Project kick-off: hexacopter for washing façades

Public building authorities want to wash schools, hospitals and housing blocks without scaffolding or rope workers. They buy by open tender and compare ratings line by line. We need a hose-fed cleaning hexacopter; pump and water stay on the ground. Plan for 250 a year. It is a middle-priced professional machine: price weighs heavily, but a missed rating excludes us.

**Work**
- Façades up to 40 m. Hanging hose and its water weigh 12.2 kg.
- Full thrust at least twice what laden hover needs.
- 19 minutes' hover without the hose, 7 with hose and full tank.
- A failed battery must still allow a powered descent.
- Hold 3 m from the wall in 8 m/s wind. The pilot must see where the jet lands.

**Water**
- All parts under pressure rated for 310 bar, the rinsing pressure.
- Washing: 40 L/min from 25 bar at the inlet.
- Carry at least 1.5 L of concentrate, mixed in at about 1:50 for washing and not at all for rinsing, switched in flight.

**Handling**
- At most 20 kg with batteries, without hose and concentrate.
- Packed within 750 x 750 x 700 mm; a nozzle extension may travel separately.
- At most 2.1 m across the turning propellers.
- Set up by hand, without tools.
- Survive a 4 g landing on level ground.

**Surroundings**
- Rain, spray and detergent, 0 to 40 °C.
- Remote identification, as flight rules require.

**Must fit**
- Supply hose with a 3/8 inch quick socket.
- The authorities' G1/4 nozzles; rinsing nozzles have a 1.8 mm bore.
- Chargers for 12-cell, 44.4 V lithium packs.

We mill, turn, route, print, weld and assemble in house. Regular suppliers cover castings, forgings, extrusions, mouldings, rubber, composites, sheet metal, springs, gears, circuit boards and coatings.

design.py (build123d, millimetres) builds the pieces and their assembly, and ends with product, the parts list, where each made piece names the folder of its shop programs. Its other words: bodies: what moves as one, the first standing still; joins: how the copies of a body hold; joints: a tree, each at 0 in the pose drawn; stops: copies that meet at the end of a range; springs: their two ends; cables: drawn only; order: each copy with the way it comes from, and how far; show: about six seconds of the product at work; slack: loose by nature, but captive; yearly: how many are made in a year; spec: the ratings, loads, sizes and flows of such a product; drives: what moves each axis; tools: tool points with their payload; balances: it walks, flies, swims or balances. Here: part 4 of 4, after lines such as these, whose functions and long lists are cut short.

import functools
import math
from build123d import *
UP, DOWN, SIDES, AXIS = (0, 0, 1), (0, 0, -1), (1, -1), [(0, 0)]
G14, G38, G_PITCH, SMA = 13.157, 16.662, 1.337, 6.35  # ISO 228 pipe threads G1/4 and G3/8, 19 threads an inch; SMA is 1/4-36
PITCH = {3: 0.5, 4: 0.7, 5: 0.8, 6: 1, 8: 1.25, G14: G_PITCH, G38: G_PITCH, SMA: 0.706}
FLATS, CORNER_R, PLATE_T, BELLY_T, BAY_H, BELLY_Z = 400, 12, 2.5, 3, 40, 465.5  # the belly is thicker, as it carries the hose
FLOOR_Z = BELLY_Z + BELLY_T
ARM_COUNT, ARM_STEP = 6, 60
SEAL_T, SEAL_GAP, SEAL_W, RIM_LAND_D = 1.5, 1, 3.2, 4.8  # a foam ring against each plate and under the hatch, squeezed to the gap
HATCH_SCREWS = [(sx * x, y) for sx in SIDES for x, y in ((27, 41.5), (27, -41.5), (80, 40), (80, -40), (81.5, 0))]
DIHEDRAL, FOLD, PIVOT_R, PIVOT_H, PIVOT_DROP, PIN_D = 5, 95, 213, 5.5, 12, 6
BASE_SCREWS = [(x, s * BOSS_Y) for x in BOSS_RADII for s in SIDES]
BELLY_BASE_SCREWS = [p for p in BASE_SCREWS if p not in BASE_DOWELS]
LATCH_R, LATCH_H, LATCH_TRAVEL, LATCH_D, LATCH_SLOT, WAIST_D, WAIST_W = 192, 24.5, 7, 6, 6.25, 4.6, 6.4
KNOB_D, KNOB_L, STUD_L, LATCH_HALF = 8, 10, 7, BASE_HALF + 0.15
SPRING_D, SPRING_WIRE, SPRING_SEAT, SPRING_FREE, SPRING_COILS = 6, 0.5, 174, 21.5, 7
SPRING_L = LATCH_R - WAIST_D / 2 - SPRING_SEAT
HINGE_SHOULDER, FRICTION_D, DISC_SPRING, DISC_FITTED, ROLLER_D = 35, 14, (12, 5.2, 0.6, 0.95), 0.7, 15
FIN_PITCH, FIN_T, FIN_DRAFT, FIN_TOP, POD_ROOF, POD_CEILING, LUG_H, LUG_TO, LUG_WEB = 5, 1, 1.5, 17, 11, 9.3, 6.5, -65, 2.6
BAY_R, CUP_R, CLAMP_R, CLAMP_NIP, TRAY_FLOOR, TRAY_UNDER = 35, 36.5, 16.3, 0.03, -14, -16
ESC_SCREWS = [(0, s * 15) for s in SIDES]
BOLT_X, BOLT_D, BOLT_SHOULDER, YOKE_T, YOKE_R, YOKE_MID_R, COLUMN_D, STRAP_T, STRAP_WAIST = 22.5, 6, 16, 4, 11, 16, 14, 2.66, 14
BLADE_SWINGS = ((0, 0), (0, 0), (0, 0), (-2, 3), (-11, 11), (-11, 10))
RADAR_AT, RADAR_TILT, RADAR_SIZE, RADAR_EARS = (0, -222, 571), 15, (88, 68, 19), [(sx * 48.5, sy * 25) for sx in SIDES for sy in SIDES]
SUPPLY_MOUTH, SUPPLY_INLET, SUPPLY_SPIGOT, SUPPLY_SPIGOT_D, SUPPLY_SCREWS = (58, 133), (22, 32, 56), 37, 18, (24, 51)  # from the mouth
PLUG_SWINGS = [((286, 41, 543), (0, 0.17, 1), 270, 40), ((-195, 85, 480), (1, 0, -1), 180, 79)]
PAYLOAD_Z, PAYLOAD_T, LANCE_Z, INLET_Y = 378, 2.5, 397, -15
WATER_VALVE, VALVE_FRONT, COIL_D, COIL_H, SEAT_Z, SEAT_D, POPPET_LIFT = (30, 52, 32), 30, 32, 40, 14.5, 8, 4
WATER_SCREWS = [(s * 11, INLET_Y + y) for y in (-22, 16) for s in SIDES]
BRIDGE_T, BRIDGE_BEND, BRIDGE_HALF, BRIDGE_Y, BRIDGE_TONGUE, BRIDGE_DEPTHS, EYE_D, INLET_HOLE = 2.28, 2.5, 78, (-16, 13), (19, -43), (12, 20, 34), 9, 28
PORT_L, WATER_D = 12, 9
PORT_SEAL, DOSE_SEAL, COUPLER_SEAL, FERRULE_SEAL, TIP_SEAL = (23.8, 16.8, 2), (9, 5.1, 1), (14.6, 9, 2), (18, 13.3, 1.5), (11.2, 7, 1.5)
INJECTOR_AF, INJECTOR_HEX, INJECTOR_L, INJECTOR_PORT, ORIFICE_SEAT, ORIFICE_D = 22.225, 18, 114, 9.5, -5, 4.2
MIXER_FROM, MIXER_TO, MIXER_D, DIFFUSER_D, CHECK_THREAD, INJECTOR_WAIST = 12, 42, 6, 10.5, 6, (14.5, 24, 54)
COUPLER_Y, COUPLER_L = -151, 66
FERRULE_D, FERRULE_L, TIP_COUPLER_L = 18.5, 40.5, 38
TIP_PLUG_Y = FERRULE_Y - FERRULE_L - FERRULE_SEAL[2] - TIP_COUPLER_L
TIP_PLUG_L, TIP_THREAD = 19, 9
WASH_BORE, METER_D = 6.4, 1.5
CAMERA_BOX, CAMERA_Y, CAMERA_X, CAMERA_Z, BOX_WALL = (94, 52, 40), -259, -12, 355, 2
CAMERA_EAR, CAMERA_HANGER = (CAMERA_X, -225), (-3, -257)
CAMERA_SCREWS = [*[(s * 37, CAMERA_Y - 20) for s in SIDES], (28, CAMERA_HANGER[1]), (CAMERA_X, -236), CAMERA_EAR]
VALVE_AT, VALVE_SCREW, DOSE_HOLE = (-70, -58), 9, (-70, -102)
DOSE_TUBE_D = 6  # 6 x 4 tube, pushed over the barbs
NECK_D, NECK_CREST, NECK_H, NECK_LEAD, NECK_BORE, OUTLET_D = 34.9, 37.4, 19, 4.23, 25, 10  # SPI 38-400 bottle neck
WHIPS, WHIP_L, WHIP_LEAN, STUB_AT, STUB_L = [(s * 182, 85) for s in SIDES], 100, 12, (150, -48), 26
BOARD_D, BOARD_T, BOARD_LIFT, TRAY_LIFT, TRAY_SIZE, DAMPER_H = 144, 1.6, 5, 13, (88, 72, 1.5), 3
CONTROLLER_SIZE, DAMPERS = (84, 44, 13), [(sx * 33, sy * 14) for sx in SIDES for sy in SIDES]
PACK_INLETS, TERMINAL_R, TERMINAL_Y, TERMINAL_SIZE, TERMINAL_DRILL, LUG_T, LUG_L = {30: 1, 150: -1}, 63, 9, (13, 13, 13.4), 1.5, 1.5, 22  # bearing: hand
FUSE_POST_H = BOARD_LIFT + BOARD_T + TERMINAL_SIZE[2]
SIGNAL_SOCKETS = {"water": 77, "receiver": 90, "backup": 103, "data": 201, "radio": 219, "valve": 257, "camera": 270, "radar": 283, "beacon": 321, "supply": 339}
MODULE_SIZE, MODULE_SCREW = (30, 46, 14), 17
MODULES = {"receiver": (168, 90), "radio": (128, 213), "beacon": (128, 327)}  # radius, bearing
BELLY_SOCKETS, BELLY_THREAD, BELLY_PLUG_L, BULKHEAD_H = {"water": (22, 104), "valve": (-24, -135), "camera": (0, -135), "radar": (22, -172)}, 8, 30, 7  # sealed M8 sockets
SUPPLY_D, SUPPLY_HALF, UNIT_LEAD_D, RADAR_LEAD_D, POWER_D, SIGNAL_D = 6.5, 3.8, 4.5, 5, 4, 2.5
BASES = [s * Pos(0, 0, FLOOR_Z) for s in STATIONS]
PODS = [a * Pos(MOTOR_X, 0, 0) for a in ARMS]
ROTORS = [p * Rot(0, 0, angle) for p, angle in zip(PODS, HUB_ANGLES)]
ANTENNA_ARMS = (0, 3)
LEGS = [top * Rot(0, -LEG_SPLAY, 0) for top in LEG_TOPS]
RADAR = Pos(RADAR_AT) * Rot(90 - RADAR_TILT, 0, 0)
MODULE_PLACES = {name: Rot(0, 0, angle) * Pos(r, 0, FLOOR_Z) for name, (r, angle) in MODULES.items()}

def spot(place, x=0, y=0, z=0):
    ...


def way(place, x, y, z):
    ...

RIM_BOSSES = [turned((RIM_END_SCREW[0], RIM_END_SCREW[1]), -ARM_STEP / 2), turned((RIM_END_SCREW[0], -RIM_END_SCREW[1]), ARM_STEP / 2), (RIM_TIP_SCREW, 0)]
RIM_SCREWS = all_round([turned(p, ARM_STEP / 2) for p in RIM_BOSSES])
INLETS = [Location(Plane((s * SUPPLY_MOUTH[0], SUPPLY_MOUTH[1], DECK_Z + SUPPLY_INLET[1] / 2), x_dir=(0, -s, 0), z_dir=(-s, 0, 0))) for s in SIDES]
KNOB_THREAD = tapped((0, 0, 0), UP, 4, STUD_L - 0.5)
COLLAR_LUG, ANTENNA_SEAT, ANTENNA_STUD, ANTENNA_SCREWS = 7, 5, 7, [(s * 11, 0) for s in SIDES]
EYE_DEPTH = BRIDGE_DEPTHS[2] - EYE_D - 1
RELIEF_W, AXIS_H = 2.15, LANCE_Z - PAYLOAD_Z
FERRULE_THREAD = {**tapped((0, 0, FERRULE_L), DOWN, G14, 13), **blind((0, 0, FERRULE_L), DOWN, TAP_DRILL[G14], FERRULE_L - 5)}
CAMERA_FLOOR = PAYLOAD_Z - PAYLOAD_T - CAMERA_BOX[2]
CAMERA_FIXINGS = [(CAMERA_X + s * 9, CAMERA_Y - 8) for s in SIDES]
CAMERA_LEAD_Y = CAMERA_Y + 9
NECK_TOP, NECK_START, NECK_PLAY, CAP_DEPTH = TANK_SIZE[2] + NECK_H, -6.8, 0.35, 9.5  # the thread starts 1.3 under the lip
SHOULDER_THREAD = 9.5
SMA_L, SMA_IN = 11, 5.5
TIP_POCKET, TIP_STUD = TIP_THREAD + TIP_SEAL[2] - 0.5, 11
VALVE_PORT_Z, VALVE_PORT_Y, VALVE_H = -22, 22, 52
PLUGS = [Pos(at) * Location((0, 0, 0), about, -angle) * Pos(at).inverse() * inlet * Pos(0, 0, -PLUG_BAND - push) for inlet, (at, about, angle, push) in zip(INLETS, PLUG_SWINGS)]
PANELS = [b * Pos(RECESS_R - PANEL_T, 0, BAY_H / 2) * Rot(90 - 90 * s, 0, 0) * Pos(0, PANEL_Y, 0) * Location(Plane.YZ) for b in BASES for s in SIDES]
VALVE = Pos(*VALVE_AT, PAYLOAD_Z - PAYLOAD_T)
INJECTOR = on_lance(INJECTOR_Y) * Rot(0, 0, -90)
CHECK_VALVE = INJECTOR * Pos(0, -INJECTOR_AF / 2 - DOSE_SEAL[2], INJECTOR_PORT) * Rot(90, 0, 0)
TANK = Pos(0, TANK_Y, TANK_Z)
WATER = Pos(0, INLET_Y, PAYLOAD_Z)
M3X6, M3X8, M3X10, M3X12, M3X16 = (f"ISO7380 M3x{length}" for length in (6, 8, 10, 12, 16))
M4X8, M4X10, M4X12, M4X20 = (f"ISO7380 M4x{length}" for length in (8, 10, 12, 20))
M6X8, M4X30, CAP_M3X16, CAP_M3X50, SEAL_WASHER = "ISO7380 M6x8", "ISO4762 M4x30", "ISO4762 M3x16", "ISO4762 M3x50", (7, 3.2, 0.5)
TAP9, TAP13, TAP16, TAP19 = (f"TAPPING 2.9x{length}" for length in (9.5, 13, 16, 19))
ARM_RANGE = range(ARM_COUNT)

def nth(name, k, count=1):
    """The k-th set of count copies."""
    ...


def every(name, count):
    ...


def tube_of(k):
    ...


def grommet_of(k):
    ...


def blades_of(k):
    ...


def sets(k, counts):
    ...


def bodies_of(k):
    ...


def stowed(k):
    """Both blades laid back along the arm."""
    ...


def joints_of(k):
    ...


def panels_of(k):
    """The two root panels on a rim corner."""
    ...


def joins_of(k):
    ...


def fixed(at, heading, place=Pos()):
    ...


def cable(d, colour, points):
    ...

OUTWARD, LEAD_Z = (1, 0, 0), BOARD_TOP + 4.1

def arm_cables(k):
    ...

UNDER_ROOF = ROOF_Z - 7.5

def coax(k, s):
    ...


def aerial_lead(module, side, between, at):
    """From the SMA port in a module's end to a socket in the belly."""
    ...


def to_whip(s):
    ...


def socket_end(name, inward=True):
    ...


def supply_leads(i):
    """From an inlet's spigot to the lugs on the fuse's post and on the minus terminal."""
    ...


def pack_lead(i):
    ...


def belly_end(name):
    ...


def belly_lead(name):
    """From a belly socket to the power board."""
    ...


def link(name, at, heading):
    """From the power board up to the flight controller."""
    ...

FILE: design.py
# Rails. 44.4 V (50.4 full) from two 10 Ah 30C packs in parallel: 50 A hovering, 123 A with hose and full tank (31 kg). The flight controller reads both
#   packs' shunts, holds each to 140 A, the plug's peak, and won't arm unless both share the load. Each pack's own protection blocks a cross current.
#   Each goes through its anti-spark plug, the deck inlet, an 8 AWG pair, a 150 A fuse, two M6 terminals and four shunts.
#   Pulling the two plugs cuts the drives; the disarm command stops them and shuts the water.
# 44.4 V, 56 A peak each: an 80 A fuse, arm sockets 1 to 6, a 12 AWG pair through hinge and tube, 80 A controller, phase plug (66 A peak), stator.
#   The controller feeds its lamp. There are no brakes or encoders.
# Throttle and telemetry: flight controller outputs 1 to 6, a three-core lead beside each pair.
# Five 100 V step-downs on the power board, 1 A each, every one behind its own fuse:
#   5 V main: flight controller, and beacon (branch fuse, CAN, stub antenna). 5 V backup: the controller's second input, and satellite receiver (branch fuse, CAN, two coax leads).
#   12 V radio: the radio alone (two coax leads to the whips). 12 V payload, with a branch fuse each: radar (CAN), camera (video to the radio), dosing valve.
#   12 V water: the water valve. Both valves are switched on the board, and shut without power or signal.
CABLES = [
    *[c for k in ARM_RANGE for c in arm_cables(k)], *[coax(k, s) for k, s in zip(ANTENNA_ARMS, SIDES)], *supply_leads(0), *supply_leads(1), pack_lead(0), pack_lead(1),
    aerial_lead("radio", 1, [fixed((0, -112, UNDER_ROOF), OUTWARD), *to_whip(1)], WHIPS[0]), aerial_lead("radio", -1, to_whip(-1), WHIPS[1]),
    aerial_lead("beacon", 1, [fixed((138, -36, FLOOR_Z + 20), (1, -0.3, 0.3))], STUB_AT),
    cable(RADAR_LEAD_D, "black", [fixed((RADAR_SIZE[0] / 2 + 8, -4, 9), OUTWARD, RADAR), fixed((80, -230, 535), (0, 0.05, -1)), fixed((72, -218, 455), (-0.3, 0.25, -1)), fixed((40, -188, 417), (-0.75, 0.7, 0)),
                                  belly_end("radar")]),
    cable(UNIT_LEAD_D, "black", [fixed((CAMERA_X - 16, CAMERA_LEAD_Y, CAMERA_Z - 6), (-1, 0, 0)), fixed((-50, CAMERA_LEAD_Y, CAMERA_Z - 6), (-1, 0, 0)), fixed((-80, -212, 358), (-0.2, 1, 0.5)),
                                 fixed((-76, -166, 402), (0.7, 0.4, 0.7)), fixed((-20, -146, 418), (1, 0.5, 0.1)), belly_end("camera")]),
    cable(UNIT_LEAD_D, "black", [fixed((0, -11, 8 - VALVE_H), (0, -1, 0), VALVE), fixed((-98, -88, 318), (-1, 0.3, -0.2)), fixed((-130, -42, 345), (-0.3, 0.5, 1)), fixed((-125, -45, 405), (0.5, -0.5, 0.5)),
                                 fixed((-42, -122, 418), (1, -0.7, 0)), belly_end("valve")]),
    cable(UNIT_LEAD_D, "black", [fixed((0, COIL_D / 2 + 8, WATER_VALVE[2] + COIL_H / 2), (0, 1, 0), WATER), fixed((17, 82, 416), (0.2, 1, 0)), belly_end("water")]),
    *[belly_lead(name) for name in BELLY_SOCKETS],
    *[cable(3, "black", [fixed((-MODULE_SIZE[0] / 2, 0, 8), (-1, 0, 0), MODULE_PLACES[name]), socket_end(name)]) for name in MODULES],
    link("data", (-CONTROLLER_SIZE[0] / 2, -15), (1, 0.2, 0)), link("supply", (CONTROLLER_SIZE[0] / 2, -15), (-1, 0.2, 0)), link("backup", (-8, CONTROLLER_SIZE[1] / 2), (0, -1, 0)),
    # The dosing tubes: strainer to valve, valve to check valve
    cable(DOSE_TUBE_D, "clear plastic", [fixed((0, 0, -18), DOWN, TANK), fixed((-18, 50, 168), (-0.55, -1, 0)), fixed((-48, 6, 230), (-0.2, -0.1, 1)), fixed((-66, -2, 322), (-0.1, -0.1, 1)),
                                 fixed((0, VALVE_PORT_Y, VALVE_PORT_Z), (0, -1, 0), VALVE)]),
    cable(DOSE_TUBE_D, "clear plastic", [fixed((0, -VALVE_PORT_Y, VALVE_PORT_Z), (0, -1, 0), VALVE), fixed((*DOSE_HOLE, PAYLOAD_Z - 1), UP), fixed((-70, -76, 406), (0.3, 1, -0.05)),
                                 fixed((0, 0, 22), DOWN, CHECK_VALVE)]),
]


def put(names, place=None, heading=UP, travel=40, **more):
    step = {"put": [names] if isinstance(names, str) else list(names), **more}
    return step if place is None else {**step, "from": way(place, *heading), "travel": travel}


def group(name, steps):
    return {"group": name, "steps": steps}


WORLD, INWARD, LEFT, RIGHT, FORWARD = Pos(), (-1, 0, 0), (0, 1, 0), (0, -1, 0), (0, -1, 0)


def from_above(names, travel=45):
    return put(names, WORLD, UP, travel)


def from_below(names, travel=30):
    return put(names, WORLD, DOWN, travel)


def from_ahead(names, travel=30):
    return put(names, WORLD, FORWARD, travel)


def base_steps(k):
    n, base = k + 1, BASES[k]
    ends = [put(name, base, side, 15) for side, *names in zip((LEFT, RIGHT), nth("Latch shoe", k, 2), nth("Latch knob", k, 2)) for name in names]
    return [group(f"hinge {n}", [put(f"Hinge base-{n}"), from_below(nth("Base dowel", k, 2), 10), put(f"Latch spring-{n}", base, OUTWARD, 55), put(f"Latch pin-{n}", base, LEFT, 50), *ends]),
            from_above(f"@hinge {n}"), from_below(nth("Base screw", k, len(BELLY_BASE_SCREWS)), 15)]


def rim_steps(k):
    panels = [put(f"{name}-{i + 1}", PANELS[i], side, 15) for i in panels_of(k) for name, side in (("Root panel", UP), ("Panel screw", UP), ("Panel nut", DOWN))]
    return [group(f"rim {k + 1}", [put(f"Rim corner-{k + 1}"), *panels]), from_above(f"@rim {k + 1}"), from_below(nth("Rim screw", k, len(RIM_BOSSES)), 20)]


def arm_steps(k):
    """A sleeve backs the lower inner ring while the shaft is pressed in. The controller's leads go through the tube before motor and tray come on from below."""
    n, pod, base, tube = k + 1, PODS[k], BASES[k], tube_of(k)
    one = lambda name, *args: put(f"{name}-{n}", *args)
    upper, lower = zip(nth("Bearing outer ring", k, 2), nth("Bearing inner ring", k, 2))
    motor = [one("Stator hub"), put(lower, pod, DOWN, 10), one("Stator", pod, DOWN, 25),
             group(f"bell {n}", [one("Bell"), one("Motor shaft", pod, DOWN, 45), one("Magnet ring", pod, UP, 30)]), put(f"@bell {n}", pod, DOWN),
             one("Bearing spacer", pod, UP, 25), one("Wave washer", pod, UP, 12), put(upper, pod, UP, 12), one("Shaft washer", pod, UP, 10), one("Shaft clip", ROTORS[k], INWARD, 15),
             one("Pod tray", pod, UP, 25), put(nth("Hub screw", k, 4), pod, UP, 30), one("Phase plug", pod, UP, 25)]
    root = [put(tube), one("Tube bung", pod, OUTWARD, 12), one("Knuckle", pod, INWARD), one("Knuckle pin", pod, LEFT, 12), put(nth("Pinch screw", k, 2), pod, LEFT, 30),
            *[put(washer, pod, side, 10) for washer, side in zip(nth("Hinge washer", k, 2), (LEFT, RIGHT))]]
    steps = [one("Pod cover"), one("Pod pin", pod, UP, 12), one("Motor controller", pod, DOWN, 20), put(nth("Controller washer", k, 2), pod, UP, 20), put(nth("Controller screw", k, 2), pod, UP, 20),
             one("Lamp", pod, UP, 20), one("Lens", pod, UP, 20), group(f"tube {n}", root), put(f"@tube {n}", pod, DOWN), one("Pod gasket", pod, DOWN, 25),
             group(f"motor {n}", motor), put(f"@motor {n}", pod, DOWN, 30), put(sets(k, {"Cover screw": 4, "Clamp screw": 4}), pod, UP, 25)]
    if k in ANTENNA_ARMS:
        i = ANTENNA_ARMS.index(k)
        steps += [group(f"antenna {n}", [put(f"Antenna-{i + 1}"), from_below(f"Coax plug-{i + 1}", 10), from_below(f"Antenna collar-{i + 1}", 25), from_below(nth("Antenna screw", i, 2))]),
                  put(f"@antenna {n}", pod, UP, 25), put(f"Collar cap-{i + 1}", pod, DOWN, 25), put(nth("Collar screw", i, 4), pod, DOWN, 25)]
    return [group(f"arm {n}", steps), put(f"@arm {n}", base, OUTWARD), one("Cable roller", base, DOWN, 20), one("Hinge bolt", base, LEFT, 48),
            one("Hinge spring", base, RIGHT, 12), one("Hinge nut", base, RIGHT, 12), put(grommet_of(k), base, INWARD, 12)]


def propeller_steps(k):
    n, pod, shims = k + 1, PODS[k], nth("Blade washer", k, 4)
    blades = [step for blade, bush in zip(blades_of(k), nth("Blade bush", k, 2)) for step in (group(blade, [put(blade), put(bush, pod, UP, 12)]), put(f"@{blade}", pod, DOWN, 25))]
    return [group(f"propeller {n}", [put(f"Yoke-{n}"), put(nth("Blade bolt", k, 2), pod, UP, 30), put(nth("Friction ring", k, 2), pod, DOWN, 25), put(shims[0::2], pod, DOWN, 25), *blades,
                                     put(shims[1::2], pod, DOWN, 20), put(f"Hub strap-{n}", pod, DOWN, 20), put([f"Strap screw-{n}", *nth("Blade nut", k, 2)], pod, DOWN, 15)]),
            put(f"@propeller {n}", pod, DOWN, 20), put(nth("Yoke screw", k, 4), pod, DOWN, 30)]


def screwed_down(names, screw, count=1):
    """Each part is screwed from below while it is held on its place."""
    return [step for i, name in enumerate(names) for step in (from_above(name), from_below(nth(screw, i, count), 20))]


PLUG_PARTS = {"Pack plug boot": ("#1c1d20 plastic", 4), "Pack plug": ("#e0a030 plastic", 10), "Pack plug nose": ("#1c1d20 plastic", 6)}
RIM_SET, BELLY_SET, DECK_SET = len(RIM_SCREWS), len(BELLY_BASE_SCREWS) * ARM_COUNT, len(BASE_SCREWS) * ARM_COUNT
ORDER = [
    put("Bottom plate-1"), from_above(every("Bay drain", 2) + every("Antenna socket", 3), 15), from_below(every("Antenna nut", 3) + every("Belly socket", 4), 15), from_above(every("Belly nut", 4), 15),
    *[step for i, post in enumerate(every("Payload post", 4) + every("Tank post", 2)) for step in (from_below(post, 15), from_above(f"Post screw-{i + 1}", 15))],
    from_above("Bay gasket-1", 15), *[step for k in ARM_RANGE for step in base_steps(k)], *[step for k in ARM_RANGE for step in rim_steps(k)], from_above(every("Leg post", 4)),
    *screwed_down(every("Spacer", 4), "Spacer screw"), *screwed_down([f"{name}-1" for name in ("Satellite receiver", "Radio", "Beacon")], "Module screw", 2),
    *screwed_down(every("Board spacer", 4), "Board screw"), *screwed_down(every("Fuse post", 2), "Terminal screw"), from_above(every("Board rest", 2)),
    group("board", [put("Power board-1"), from_above(every("Arm socket", 6) + every("Supply terminal", 4) + every("Signal socket", len(SIGNAL_SOCKETS)), 15)]), from_above("@board"),
    from_above(every("Tray spacer", 4)), from_above(every("Terminal guard", 2)), from_above(every("Main fuse", 2)), from_above(every("Supply lug", 4)), from_above(every("Terminal screw", 8)[2:]),
    from_above("Controller tray-1"), from_above(every("Tray screw", 4)), from_above(every("Damper", 4)), from_above("Flight controller-1"),
    *[step for k in ARM_RANGE for step in arm_steps(k)], from_above("Bay gasket-2", 15),
    group("deck", [put("Top plate-1"), from_above(every("Hatch nut", len(HATCH_SCREWS)) + every("Pack clip", 4) + every("Pack stop", 4) + every("Pack pad", 4) + every("Supply inlet", 2), 15),
                   from_below(every("Deck screw", 16) + every("Inlet screw", 4) + every("Strap trough", 4), 15)]),
    from_above("@deck", 20), from_above(every("Base screw", BELLY_SET + DECK_SET)[BELLY_SET:] + every("Rim screw", 2 * RIM_SET - 2)[RIM_SET:] + nth("Spacer screw", 1, 4), 20),
    group("hatch", [put("Hatch-1"), from_below("Hatch gasket-1", 10)]), from_above("@hatch", 15), from_above(every("Hatch screw", len(HATCH_SCREWS)), 15),
    *[step for i in range(4) for step in (group(f"leg {i + 1}", [put(f"Leg socket-{i + 1}"), *[put(f"{name}-{i + 1}", LEGS[i], DOWN, 45) for name in ("Leg tube", "Foot")]]),
                                          from_below(f"@leg {i + 1}", 20), from_above(nth("Leg screw", i, 4), 55))],
    from_above("Radar bracket-1", 20), from_above(every("Bracket screw", 2), 100), put("Radar-1", RADAR, UP, 20), put(every("Radar screw", 4), RADAR, UP, 30),
    group("spray module", [
        put("Payload plate-1"), from_below("Hose bridge-1"),
        group("water", [put(["Water valve-1", "Water poppet-1"]), from_below("Port seal-1", 10), from_below("Inlet plug-1", 15), from_ahead("Port seal-2", 10),
                        group("injector", [put("Injector-1"), put("Orifice-1", INJECTOR, DOWN, 20)]), from_ahead("@injector", 15),
                        put("Dose seal-1", CHECK_VALVE, UP, 10), put("Check valve-1", CHECK_VALVE, UP, 10), from_ahead("Saddle-1", 45)]),
        from_above("@water"), from_below(every("Bridge screw", 4) + every("Payload screw", 2)), from_below("Dosing valve-1"), from_above(nth("Unit screw", 1, 2)),
        group("camera", [put("Camera housing-1"), from_above(["Camera-1", "Camera glass-1"]), from_below(every("Unit screw", 2))]), from_below("@camera"),
        from_above([*every("Payload screw", 2 + len(CAMERA_SCREWS))[2:], "Unit screw-5"]),
        from_ahead("Coupler seal-1", 10), from_ahead("Lance coupler-1")]),
    from_below("@spray module", 90), from_below(every("Post screw", 8)[6:] + every("Bridge screw", 6)[4:]),
    group("lance", [put("Lance spigot-1"), from_ahead("Lance-1"), from_ahead("Ferrule-1"), put("Lance sleeve-1", in_place="threaded")]), from_ahead("Port seal-3", 10), from_ahead("@lance"),
    from_ahead("Ferrule seal-1", 10), from_ahead("Tip coupler-1"), from_ahead("Tip seal-1", 15), from_ahead("Wide fan nozzle-1"),
    group("hanger", [put("Tank hanger-1"), put(["Tank stay-1", "Foam strip-1"], WORLD, LEFT, 15), from_ahead(every("Tank screw", 2)), put(every("Tank nut", 2), WORLD, LEFT, 15)]),
    from_below("@hanger"), from_below(every("Hanger screw", 2), 40),
    group("tank", [put("Tank-1"), from_below("Strainer-1"), put("Tank cap-1", WORLD, UP, CAP_DEPTH + 1, lead=NECK_LEAD, at=spot(TANK))]),
    put("@tank", WORLD, LEFT, 50), put("Tank band-1", WORLD, LEFT, 110), from_ahead(nth("Tank screw", 1, 2)), put(nth("Tank nut", 1, 2), WORLD, LEFT, 15),
    from_below(every("Radio antenna", 2) + ["Beacon antenna-1"], 10), *[step for k in ARM_RANGE for step in propeller_steps(k)],
    from_above(every("Pack", 2), 30), put(every("Strap", 4), in_place="threaded"),
    *[put(sets(i, dict.fromkeys(PLUG_PARTS, 1)), plug, UP, 20) for i, plug in enumerate(PLUGS)],
]


def made(name, material, finish, **more):
    return name, {"folder": name.lower().replace(" ", "_"), "material": material, "finish": finish, **more}


def bought(name, what, finish, material, grams, *threads):
    return name, {"bought": what, "finish": finish, "material": material, "grams": grams, **({"threads": list(threads)} if threads else {})}


def thread(male, d, start, end):
    return {"male": male, "d": d, "pitch": PITCH[d], "from": list(start), "to": list(end)}


def female(d, points, z0, z1):
    return [thread(False, d, (x, y, z0), (x, y, z1)) for x, y in points]


CARBON = "phenolic laminate"
BELLY_LAMINATE = "G10 laminate"  # woven glass in epoxy, as the hose hangs from this plate on two posts
ALUMINIUM, STAINLESS = "aluminium 6061-T6", "stainless steel 316"
WEAVE, BLACK, BLUE, PRINTED, BRIGHT = "#2b2d31 plastic", "#17181b paint", "#2f9fd0 plastic", "#1c1d20 plastic", "stainless steel"
# Screws into metal go in with medium threadlocker, which is not listed as a join
FASTENERS = {M3X6: ["Tray", "Controller", "Hatch"], M3X8: ["Spacer", "Base", "Hub", "Inlet", "Module", "Unit"], M3X10: ["Yoke", "Antenna", "Panel"], M3X12: ["Clamp"], M3X16: ["Cover", "Board"],
             CAP_M3X16: ["Pinch"], CAP_M3X50: ["Leg"], M4X8: ["Strap"], M4X10: ["Post"], M4X12: ["Bridge"], M4X20: ["Tank"], M4X30: ["Hanger"], M6X8: ["Terminal"],
             TAP9: ["Deck", "Radar"], TAP13: ["Rim", "Payload"], TAP16: ["Collar"], TAP19: ["Bracket"]}
WATER_UNIT = "pilot-operated solenoid angle valve 2/2, G3/8, 350 bar, normally closed, 12 V 10 W, IP67, FKM seals"
PIECES = dict([
    *[made(name, CARBON, WEAVE) for name in ("Top plate", "Hatch", "Payload plate", "Controller tray", "Leg tube")], made("Bottom plate", BELLY_LAMINATE, WEAVE),
    *[made(name, ALUMINIUM, "#2b2d31 anodised aluminium") for name in ("Arm tube", "Antenna tube")],
    *[made(name, "ASA", BLUE) for name in ("Rim corner", "Root panel", "Pack clip", "Pack stop", "Radar bracket")],
    *[made(name, "ASA", PRINTED) for name in ("Antenna collar", "Collar cap", "Saddle", "Camera housing", "Strap trough", "Terminal guard")], made("Tank hanger", "PETG", PRINTED),
    *[made(name, ALUMINIUM, "#17181b anodised aluminium") for name in ("Hinge base", "Latch shoe", "Knuckle", "Bell", "Yoke", "Hub strap", "Leg socket", "Tank post")],
    *[made(name, ALUMINIUM, "aluminium") for name in ("Stator hub", "Bearing spacer", "Leg post", "Payload post")],
    made("Motor shaft", "stainless steel 303", BRIGHT),
    made("Latch pin", "stainless steel 420", BRIGHT, threads=[thread(True, 4, (0, 0, s * LATCH_HALF), (0, 0, s * (LATCH_HALF + STUD_L))) for s in SIDES]),
    made("Latch knob", ALUMINIUM, "#c0281e anodised aluminium", threads=female(4, AXIS, 0, KNOB_THREAD["tap_depth"])),
    made("Latch spring", "stainless steel 304", BRIGHT),
    *[made(name, "aluminium A380", BLACK) for name in ("Pod cover", "Pod tray")],
    *[made(name, "foam", "black foam") for name in ("Pod gasket", "Bay gasket", "Hatch gasket", "Pack pad")],  # closed-cell EPDM
    made("Foot", "rubber EPDM", "black rubber"), made("Lens", "PC", "clear"),
    *[made(name, "PA6-GF30", "#45474d plastic") for name in ("Blade CCW", "Blade CW")],
    made("Injector", STAINLESS, BRIGHT, threads=[thread(True, G38, (0, 0, -PORT_L), (0, 0, 0)), thread(True, G38, (0, 0, INJECTOR_L - PORT_L - 1), (0, 0, INJECTOR_L))]),
    made("Lance spigot", STAINLESS, BRIGHT, threads=[thread(True, G38, (0, 0, -PORT_L), (0, 0, 0))]),
    made("Lance", STAINLESS, BRIGHT), made("Ferrule", STAINLESS, BRIGHT, threads=female(G14, AXIS, FERRULE_L - FERRULE_THREAD["tap_depth"], FERRULE_L)),
    made("Tank", "HDPE", "#e9e7df plastic"),
    *[made(name, "aluminium 5052-H32", "#e9e7df paint") for name in ("Tank band", "Tank stay")], made("Hose bridge", "aluminium 5052-H32", BLACK),
    made("Power board", "FR4", "green"),
    *[(f"{role} screw", {"bought": size, "finish": BRIGHT}) for size, roles in FASTENERS.items() for role in roles],
    *[(name, {"bought": size, "finish": BRIGHT}) for name, size in (("Panel nut", "ISO10511 M3"), ("Tank nut", "ISO10511 M4"), ("Hinge nut", "ISO7040 M5"), ("Shaft clip", "DIN6799 8"), ("Base dowel", "ISO2338 3x8"))],
    ("Friction ring", {"bought": "ORING 12x2", "material": "rubber EPDM"}), ("Controller washer", {"bought": "NYLON M3", "finish": "black plastic"}),
    ("Blade nut", {"bought": "ISO7040 M5", "finish": "blackened steel"}),
    *[(f"Bearing {ring} ring", {"bought": "BEARING 6800", "material": "stainless steel 420"}) for ring in ("outer", "inner")],  # 2RS, with a water-resistant grease
    *[bought(f"{role} bolt", f"shoulder screw ISO 7379 6 x {length}, M5", finish, "stainless steel 304", grams, thread(True, 5, (0, 0, -length), (0, 0, -length - SHOULDER_THREAD)))
      for role, length, finish, grams in (("Blade", BOLT_SHOULDER, "blackened steel", 7.5), ("Hinge", HINGE_SHOULDER, BRIGHT, 11.7))],
    *[(name, {**piece, "flexible": True}) for name, piece in (
        bought("Hinge spring", "disc spring 12 x 5.2 x 0.6, 500 N at 0.7", BRIGHT, "stainless spring steel 301", 0.4),
        bought("Wave washer", "bearing preload wave washer 15.8 x 18.7 x 0.2, 20 N at 0.6", BRIGHT, "stainless spring steel 301", 0.1),
        bought("Lance sleeve", "heat-shrink sleeve 19 mm, thick wall, adhesive-lined", "#1b1e27 plastic", "PVC", 22))],
    bought("Hinge washer", "fibre friction washer 6.2 x 14 x 0.8", "#3a2a20 plastic", CARBON, 0.1), bought("Cable roller", "nylon spacer 15 x 6.2 x 11.5", "black plastic", "PA6", 1.9),
    *[bought(f"{role} pin", "grooved pin with round head ISO 8746 4 x 6", BRIGHT, "stainless steel 304", 0.9) for role in ("Knuckle", "Pod")],
    bought("Blade bush", "sintered bronze bush 6 x 10 x 8", "bronze", "sintered bronze", 2.7),
    bought("Shaft washer", "shim washer 10 x 13 x 0.5", BRIGHT, "stainless steel 304", 0.2),
    bought("Blade washer", "PTFE washer 6.2 x 20 x 0.5", "white plastic", "PTFE", 0.3),
    bought("Spacer", "hex spacer M3 x 40", "aluminium", ALUMINIUM, 2.2, *female(3, AXIS, 0, BAY_H)),
    bought("Tray spacer", "hex spacer M3 x 13", "aluminium", ALUMINIUM, 0.7, *female(3, AXIS, 0, TRAY_LIFT)),
    bought("Board spacer", "nylon hex spacer M3 x 5", "white plastic", "PA6", 0.1, *female(3, AXIS, 0, BOARD_LIFT)), bought("Board rest", "nylon spacer 5.5 x 2 x 5", "white plastic", "PA6", 0.1),
    bought("Hatch nut", "closed-end rivet nut M3", "aluminium", ALUMINIUM, 0.4, *female(3, AXIS, SEAL_GAP, SEAL_GAP - 7)),
    *[bought(name, what, "black rubber", "rubber EPDM", grams) for name, what, grams in (
        ("Arm grommet", "split rubber cable bush 18, ways 4, 4 and 2.5", 1.9), ("Antenna grommet", "split rubber cable bush 18, ways 4, 4, 2.5 and 2.5", 1.9),
        ("Tube bung", "split rubber cable bung 27, ways 4, 4 and 2.5", 1.9), ("Bay drain", "duckbill drain 6", 0.2))],
    bought("Stator", "frameless outrunner motor 6215, 180 rpm/V, 48 V, 2500 W peak", "copper", "electrical steel M270-35A", 205),
    bought("Magnet ring", "frameless outrunner motor 6215, 180 rpm/V, 48 V, 2500 W peak", "steel", "mild steel S235", 75),
    bought("Motor controller", "potted sensorless motor controller 14S 80 A", "#1d3b2a plastic", ALUMINIUM, 42, *female(3, ESC_SCREWS, POD_CEILING, POD_CEILING - 5)),
    bought("Phase plug", "keyed three-pole motor plug, 3.5 mm contacts, 70 A peak", "#e8b820 plastic", "PA6", 3),
    bought("Lamp", "LED lamp module 5 V 1 W", "white plastic", "PC", 1.5),
    bought("Antenna", "helical GNSS antenna 32 x 73, SMA socket", "#3a3c41 plastic", "ASA", 28, *female(3, ANTENNA_SCREWS, 0, 7), thread(True, SMA, (0, 0, 0), (0, 0, -ANTENNA_STUD))),
    *[bought(name, what, finish, material, grams, *female(SMA, AXIS, 0, -SMA_IN)) for name, what, finish, material, grams in (
        ("Coax plug", "SMA plug", "brass", "brass C360", 2.5), ("Radio antenna", "2.4 GHz whip antenna 100, SMA plug", PRINTED, "TPU", 7), ("Beacon antenna", "2.4 GHz stub antenna 26, SMA plug", PRINTED, "TPU", 4))],
    bought("Antenna socket", "SMA bulkhead socket with O-ring", "brass", "brass C360", 3, thread(True, SMA, (0, 0, 0), (0, 0, SMA_L))),
    bought("Antenna nut", "SMA bulkhead nut 1/4-36", "brass", "brass C360", 0.4, *female(SMA, AXIS, 0, 2)),
    bought("Belly socket", "M8 panel socket IP67 with its lead's plug", PRINTED, "PA6", 7, thread(True, BELLY_THREAD, (0, 0, 0), (0, 0, BELLY_T + BULKHEAD_H))),
    bought("Belly nut", "M8 panel socket nut", "steel", "brass C360", 0.6, *female(BELLY_THREAD, AXIS, 0, 2)),

    bought("Pack", "lithium-polymer battery 12S 44.4 V 10 Ah 30C with protection and thermistor", "#25272c paint", ALUMINIUM, 2750),
    bought("Strap", "hook-and-loop strap 25 x 600 with buckle", "#37363b fabric", "fabric", 14),
    *[bought(name, "anti-spark plug AS150U", finish, "PA6", grams) for name, (finish, grams) in PLUG_PARTS.items()],
    bought("Supply inlet", "sealed right-angle panel socket for AS150U", PRINTED, "PA6", 24,
           *[thread(False, 3, (0, -SUPPLY_INLET[1] / 2, z), (0, 7 - SUPPLY_INLET[1] / 2, z)) for z in SUPPLY_SCREWS]),
    bought("Main fuse", "bolt-down fuse MIDI 150 A 58 V, M6", "steel", "copper", 4),
    bought("Fuse post", "stand-off insulator M6 x 20", "#b03a2a plastic", "PA6-GF30", 8, *female(6, AXIS, 0, 7), *female(6, AXIS, FUSE_POST_H, FUSE_POST_H - 7)),
    bought("Radar", "24 GHz radar 0.5 to 50 m, 12 V 2 W, IP67", "#26272b plastic", "PC", 110),
    bought("Arm socket", "board socket XT60PW with plug", "#e8b820 plastic", "PA6", 8), bought("Supply lug", "crimped ring lug 8 AWG, M6", "steel", "copper", 5),
    bought("Supply terminal", "solder-in screw terminal M6, 25 pins, 250 A", "steel", "brass C360", 16, *female(6, AXIS, TERMINAL_SIZE[2], TERMINAL_SIZE[2] - 9)),
    bought("Signal socket", "board socket JST GH 6-way with plug", "white plastic", "PA6", 0.5),
    bought("Damper", "self-adhesive foam damper pad 12 x 12 x 3", "#4a78b8 foam", "foam", 0.1),
    bought("Flight controller", "cased flight controller with redundant inertial sensors and two supply inputs, 5 V 3 W", "#d9731a paint", ALUMINIUM, 60),
    *[bought(name, what, "grey paint", ALUMINIUM, grams, *female(3, [(0, s * MODULE_SCREW) for s in SIDES], 0, 7))
      for name, what, grams in (("Satellite receiver", "two-antenna GNSS receiver 5 V 1 W", 30), ("Radio", "2.4 GHz control and video radio 12 V 4 W", 40), ("Beacon", "remote identification module 5 V 0.5 W", 20))],
    bought("Camera", "sealed inspection camera 12 V 2 W", "aluminium", ALUMINIUM, 60, *female(3, CAMERA_FIXINGS, CAMERA_FLOOR + BOX_WALL, CAMERA_FLOOR + BOX_WALL + 7),
           *female(3, [CAMERA_HANGER], PAYLOAD_Z - PAYLOAD_T, PAYLOAD_Z - PAYLOAD_T - 7)),
    bought("Camera glass", "sealed inspection camera 12 V 2 W", "#101418 plastic", "glass", 0.4),
    bought("Dosing valve", "solenoid valve 2/2, normally closed, 12 V 4 W, FKM seals", PRINTED, "PP", 65, *female(3, [(s * VALVE_SCREW, 0) for s in SIDES], 0, -7)),
    bought("Water valve", WATER_UNIT, BLACK, STAINLESS, 410, *female(G38, AXIS, 0, PORT_L), thread(False, G38, (0, -VALVE_FRONT, AXIS_H), (0, PORT_L - VALVE_FRONT, AXIS_H)),
           *female(4, [(x, y - INLET_Y) for x, y in WATER_SCREWS], 0, 9)),
    bought("Water poppet", WATER_UNIT, BRIGHT, STAINLESS, 12),
    *[bought(f"{role} seal", f"bonded seal {size}, stainless and FKM", BRIGHT, STAINLESS, grams) for role, size, grams in (("Port", "G3/8", 2.5), ("Dose", "M5", 0.3))],
    *[bought(f"{role} seal", "copper sealing ring {1} x {0} x {2}".format(*size), "copper", "copper", grams) for role, size, grams in (("Coupler", COUPLER_SEAL, 1.8), ("Ferrule", FERRULE_SEAL, 1.5), ("Tip", TIP_SEAL, 0.8))],
    bought("Check valve", "metering check valve M5, 1:50, FKM seat, 350 bar", BRIGHT, STAINLESS, 7, thread(True, 5, (0, 0, 0), (0, 0, -CHECK_THREAD))),
    bought("Orifice", f"injector orifice M8 x 10, bore {ORIFICE_D}", BRIGHT, STAINLESS, 4.5, thread(True, 8, (0, 0, 0), (0, 0, -10))),
    bought("Inlet plug", "3/8 inch quick plug, G3/8, 350 bar", BRIGHT, STAINLESS, 55, thread(True, G38, (0, 0, 0), (0, 0, PORT_L))),
    bought("Lance coupler", "3/8 inch quick coupler with its plug, G3/8, 350 bar", BRIGHT, STAINLESS, 170, *female(G38, AXIS, 0, 12), *female(G38, AXIS, COUPLER_L, COUPLER_L - 12)),
    bought("Tip coupler", "1/4 inch quick socket with a nozzle's plug, G1/4, 350 bar", BRIGHT, STAINLESS, 110,
           thread(True, G14, (0, 0, -TIP_COUPLER_L), (0, 0, -TIP_COUPLER_L - TIP_STUD)), *female(G14, AXIS, TIP_PLUG_L, TIP_PLUG_L - TIP_POCKET)),
    bought("Wide fan nozzle", f"flat fan nozzle G1/4, bore {WASH_BORE}, 40 degrees, for washing", BRIGHT, STAINLESS, 22, thread(True, G14, (0, 0, 0), (0, 0, -TIP_THREAD))),
    bought("Foam strip", "self-adhesive foam strip 150 x 15 x 8", "black foam", "foam", 1.8),
    bought("Tank cap", "vented screw cap 38-400", "white plastic", "PP", 7),
    bought("Strainer", "push-in FKM tank outlet with strainer", "white rubber", "rubber FKM", 3),
])

ROTOR_TURNS, PLUG_SWAY = 1440, (-70, 100)


def all_arms(values):
    return {joint: value for k in ARM_RANGE for joint, value in values(k).items()}


product = {
    "name": "Hexacopter cleaning drone",
    "yearly": 250,
    "pieces": PIECES,
    "bodies": {"frame": ["Bottom plate-1"], **all_arms(bodies_of), "poppet": ["Water poppet-1"], **{f"plug {i + 1}": sets(i, dict.fromkeys(PLUG_PARTS, 1)) for i in range(2)}},
    "joins": [
        *[join for k in ARM_RANGE for join in joins_of(k)],
        *[join for i in range(1, 5) for join in ([f"Leg tube-{i}", f"Leg socket-{i}", "glue"], [f"Foot-{i}", f"Leg tube-{i}", "press"], [f"Pack pad-{i}", "Top plate-1", "glue"],
                                                 [f"Damper-{i}", "Controller tray-1", "glue"], [f"Damper-{i}", "Flight controller-1", "glue"],
                                                 [f"Strap trough-{i}", "Top plate-1", "glue"], [f"Leg post-{i}", "Bottom plate-1", "glue"],
                                                 [f"Strap-{i}", f"Pack-{(i + 1) // 2}", "tie"])],  # round the pack and through two slots of the deck, shut by hook and loop
        *[[socket, "Power board-1", "solder"] for socket in every("Supply terminal", 4) + every("Signal socket", len(SIGNAL_SOCKETS))],
        *[[drain, "Bottom plate-1", "press"] for drain in every("Bay drain", 2)], *[[nut, "Top plate-1", "crimp"] for nut in every("Hatch nut", len(HATCH_SCREWS))], ["Hatch gasket-1", "Hatch-1", "glue"],
        *[[piece, "Bottom plate-1", "glue"] for piece in every("Board rest", 2) + every("Terminal guard", 2)], ["Foam strip-1", "Tank hanger-1", "glue"], ["Strainer-1", "Tank-1", "press"],
        ["Lance spigot-1", "Lance-1", "weld"], ["Ferrule-1", "Lance-1", "weld"],  # TIG, dressed flush
        ["Lance sleeve-1", "Lance-1", "glue"]],  # shrunk on over its hot-melt lining
    "joints": [*[joint for k in ARM_RANGE for joint in joints_of(k)],
               {"name": "water", "type": "slide", "on": "frame", "moves": "poppet", "at": spot(WATER, z=SEAT_Z), "axis": list(UP), "range": [0, POPPET_LIFT]},
               *[{"name": f"plug {i + 1}", "type": "turn-slide", "on": "frame", "moves": f"plug {i + 1}", "at": list(at), "axis": way(INLETS[i], *UP), "about": way(WORLD, *about),
                  "range": {"slide": list(PLUG_SWAY)}, "slack": True} for i, (at, about, _, _) in enumerate(PLUG_SWINGS)]],  # each plug hangs on its pack's lead
    "stops": [*[{"joint": f"{joint} {k + 1}", "at": end, "between": [f"{piece}-{k + 1}", f"Hinge base-{k + 1}"]}
                for k in ARM_RANGE for joint, piece, travel in (("fold", "Knuckle", FOLD), ("latch", "Latch pin", LATCH_TRAVEL)) for end in (0, travel)],
              *[{"joint": "water", "at": end, "between": ["Water poppet-1", "Water valve-1"]} for end in (0, POPPET_LIFT)]],
    "springs": [{"copy": f"Latch spring-{k + 1}", "from": ["frame", spot(b, SPRING_SEAT, 0, LATCH_H)], "to": [f"latch {k + 1}", spot(b, SPRING_SEAT + SPRING_L, 0, LATCH_H)]} for k, b in enumerate(BASES)],
    # 180 rpm/V gives 0.053 N m an ampere: 30 A rated, 66 A peak, 6,200 rpm at most under the propeller's load
    "drives": [*[{"joint": f"rotor {k + 1}", "by": [f"Stator-{k + 1}", f"Magnet ring-{k + 1}"], "rated": 1.6, "peak": 3.5, "speed": 37200} for k in ARM_RANGE],
               {"joint": "water", "by": ["Water valve-1", "Water poppet-1"], "rated": 15, "peak": 15, "speed": 40}],  # the coil's pull; the line's pressure does the rest
    "tools": [{"on": "Inlet plug-1", "at": [0, INLET_Y, PAYLOAD_Z - 30], "payload_kg": 12.2}],  # the hanging hose and its water
    "balances": True,  # it flies; it also stands on its legs without power
    "cables": CABLES,
    "order": ORDER,
    "show": [
        {"move": all_arms(stowed), "seconds": 0.4},
        {"move": all_arms(lambda k: {f"latch {k + 1}": LATCH_TRAVEL}), "seconds": 0.2},
        {"move": all_arms(lambda k: {f"fold {k + 1}": FOLD}), "seconds": 0.8},
        {"move": all_arms(lambda k: {f"fold {k + 1}": 0}), "seconds": 0.8},
        {"move": all_arms(lambda k: {f"latch {k + 1}": 0}), "seconds": 0.2},
        {"move": all_arms(lambda k: {f"blade {k + 1}{side}": -swing for side, swing in zip("ab", BLADE_SWINGS[k])}), "seconds": 0.4},
        *[{"move": {f"plug {i + 1}.{motion}": value for i in range(2) for motion, value in (("turn", share * PLUG_SWINGS[i][2]), ("slide", slides[i]))}, "seconds": 0.35}
          for share, slides in ((0.5, (PLUG_SWAY[1], 0)), (1, (PLUG_SWAY[0], -40)), (1, [swing[3] for swing in PLUG_SWINGS]))],
        {"light": True, "seconds": 0.2},
        {"move": {"water": POPPET_LIFT}, "seconds": 0.15},
        {"move": all_arms(lambda k: {f"rotor {k + 1}": -ROTOR_TURNS if k % 2 else ROTOR_TURNS}), "seconds": 2.6, "steady": True}],
    # Watts and hours are for hovering unladen; with hose and full tank it takes 5,400 W, for 8 minutes.
    # Loads: the hose, the jet's recoil at full pressure, the pump's pressure, one rotor's full thrust, a snagged tether, and a leg's share of a 4 g landing
    "spec": {"grams": 14800, "size": [None, None, 610], "volts": 44.4, "watts": 2200, "run_hours": 0.32,
             "flows": [{"of": "water", "bar": 310, "in": [0, INLET_Y, PAYLOAD_Z - 33], "out": [0, TIP_PLUG_Y - TIP_PLUG_L - 13, LANCE_Z], "open": {"water": POPPET_LIFT}, "shut": {"water": 0}, "bore": 4}],
             "loads": [{"on": "Inlet plug-1", "newtons": 120, "way": [0, 0, -1]}, {"on": "Wide fan nozzle-1", "newtons": 125, "way": [0, 1, 0]}, {"in": "Lance-1", "bar": 310},
                       {"on": "Pod tray-1", "newtons": 118, "way": way(PODS[0], *UP), "at": spot(PODS[0], z=TRAY_UNDER)},
                       {"on": "Hose bridge-1", "newtons": 520, "way": [0, 0, -1], "at": [0, BRIDGE_Y[1] - BRIDGE_T / 2, PAYLOAD_Z - PAYLOAD_T - EYE_DEPTH - EYE_D / 2]},
                       {"on": "Foot-1", "newtons": 190, "way": [0, 0, 1]}]},
}
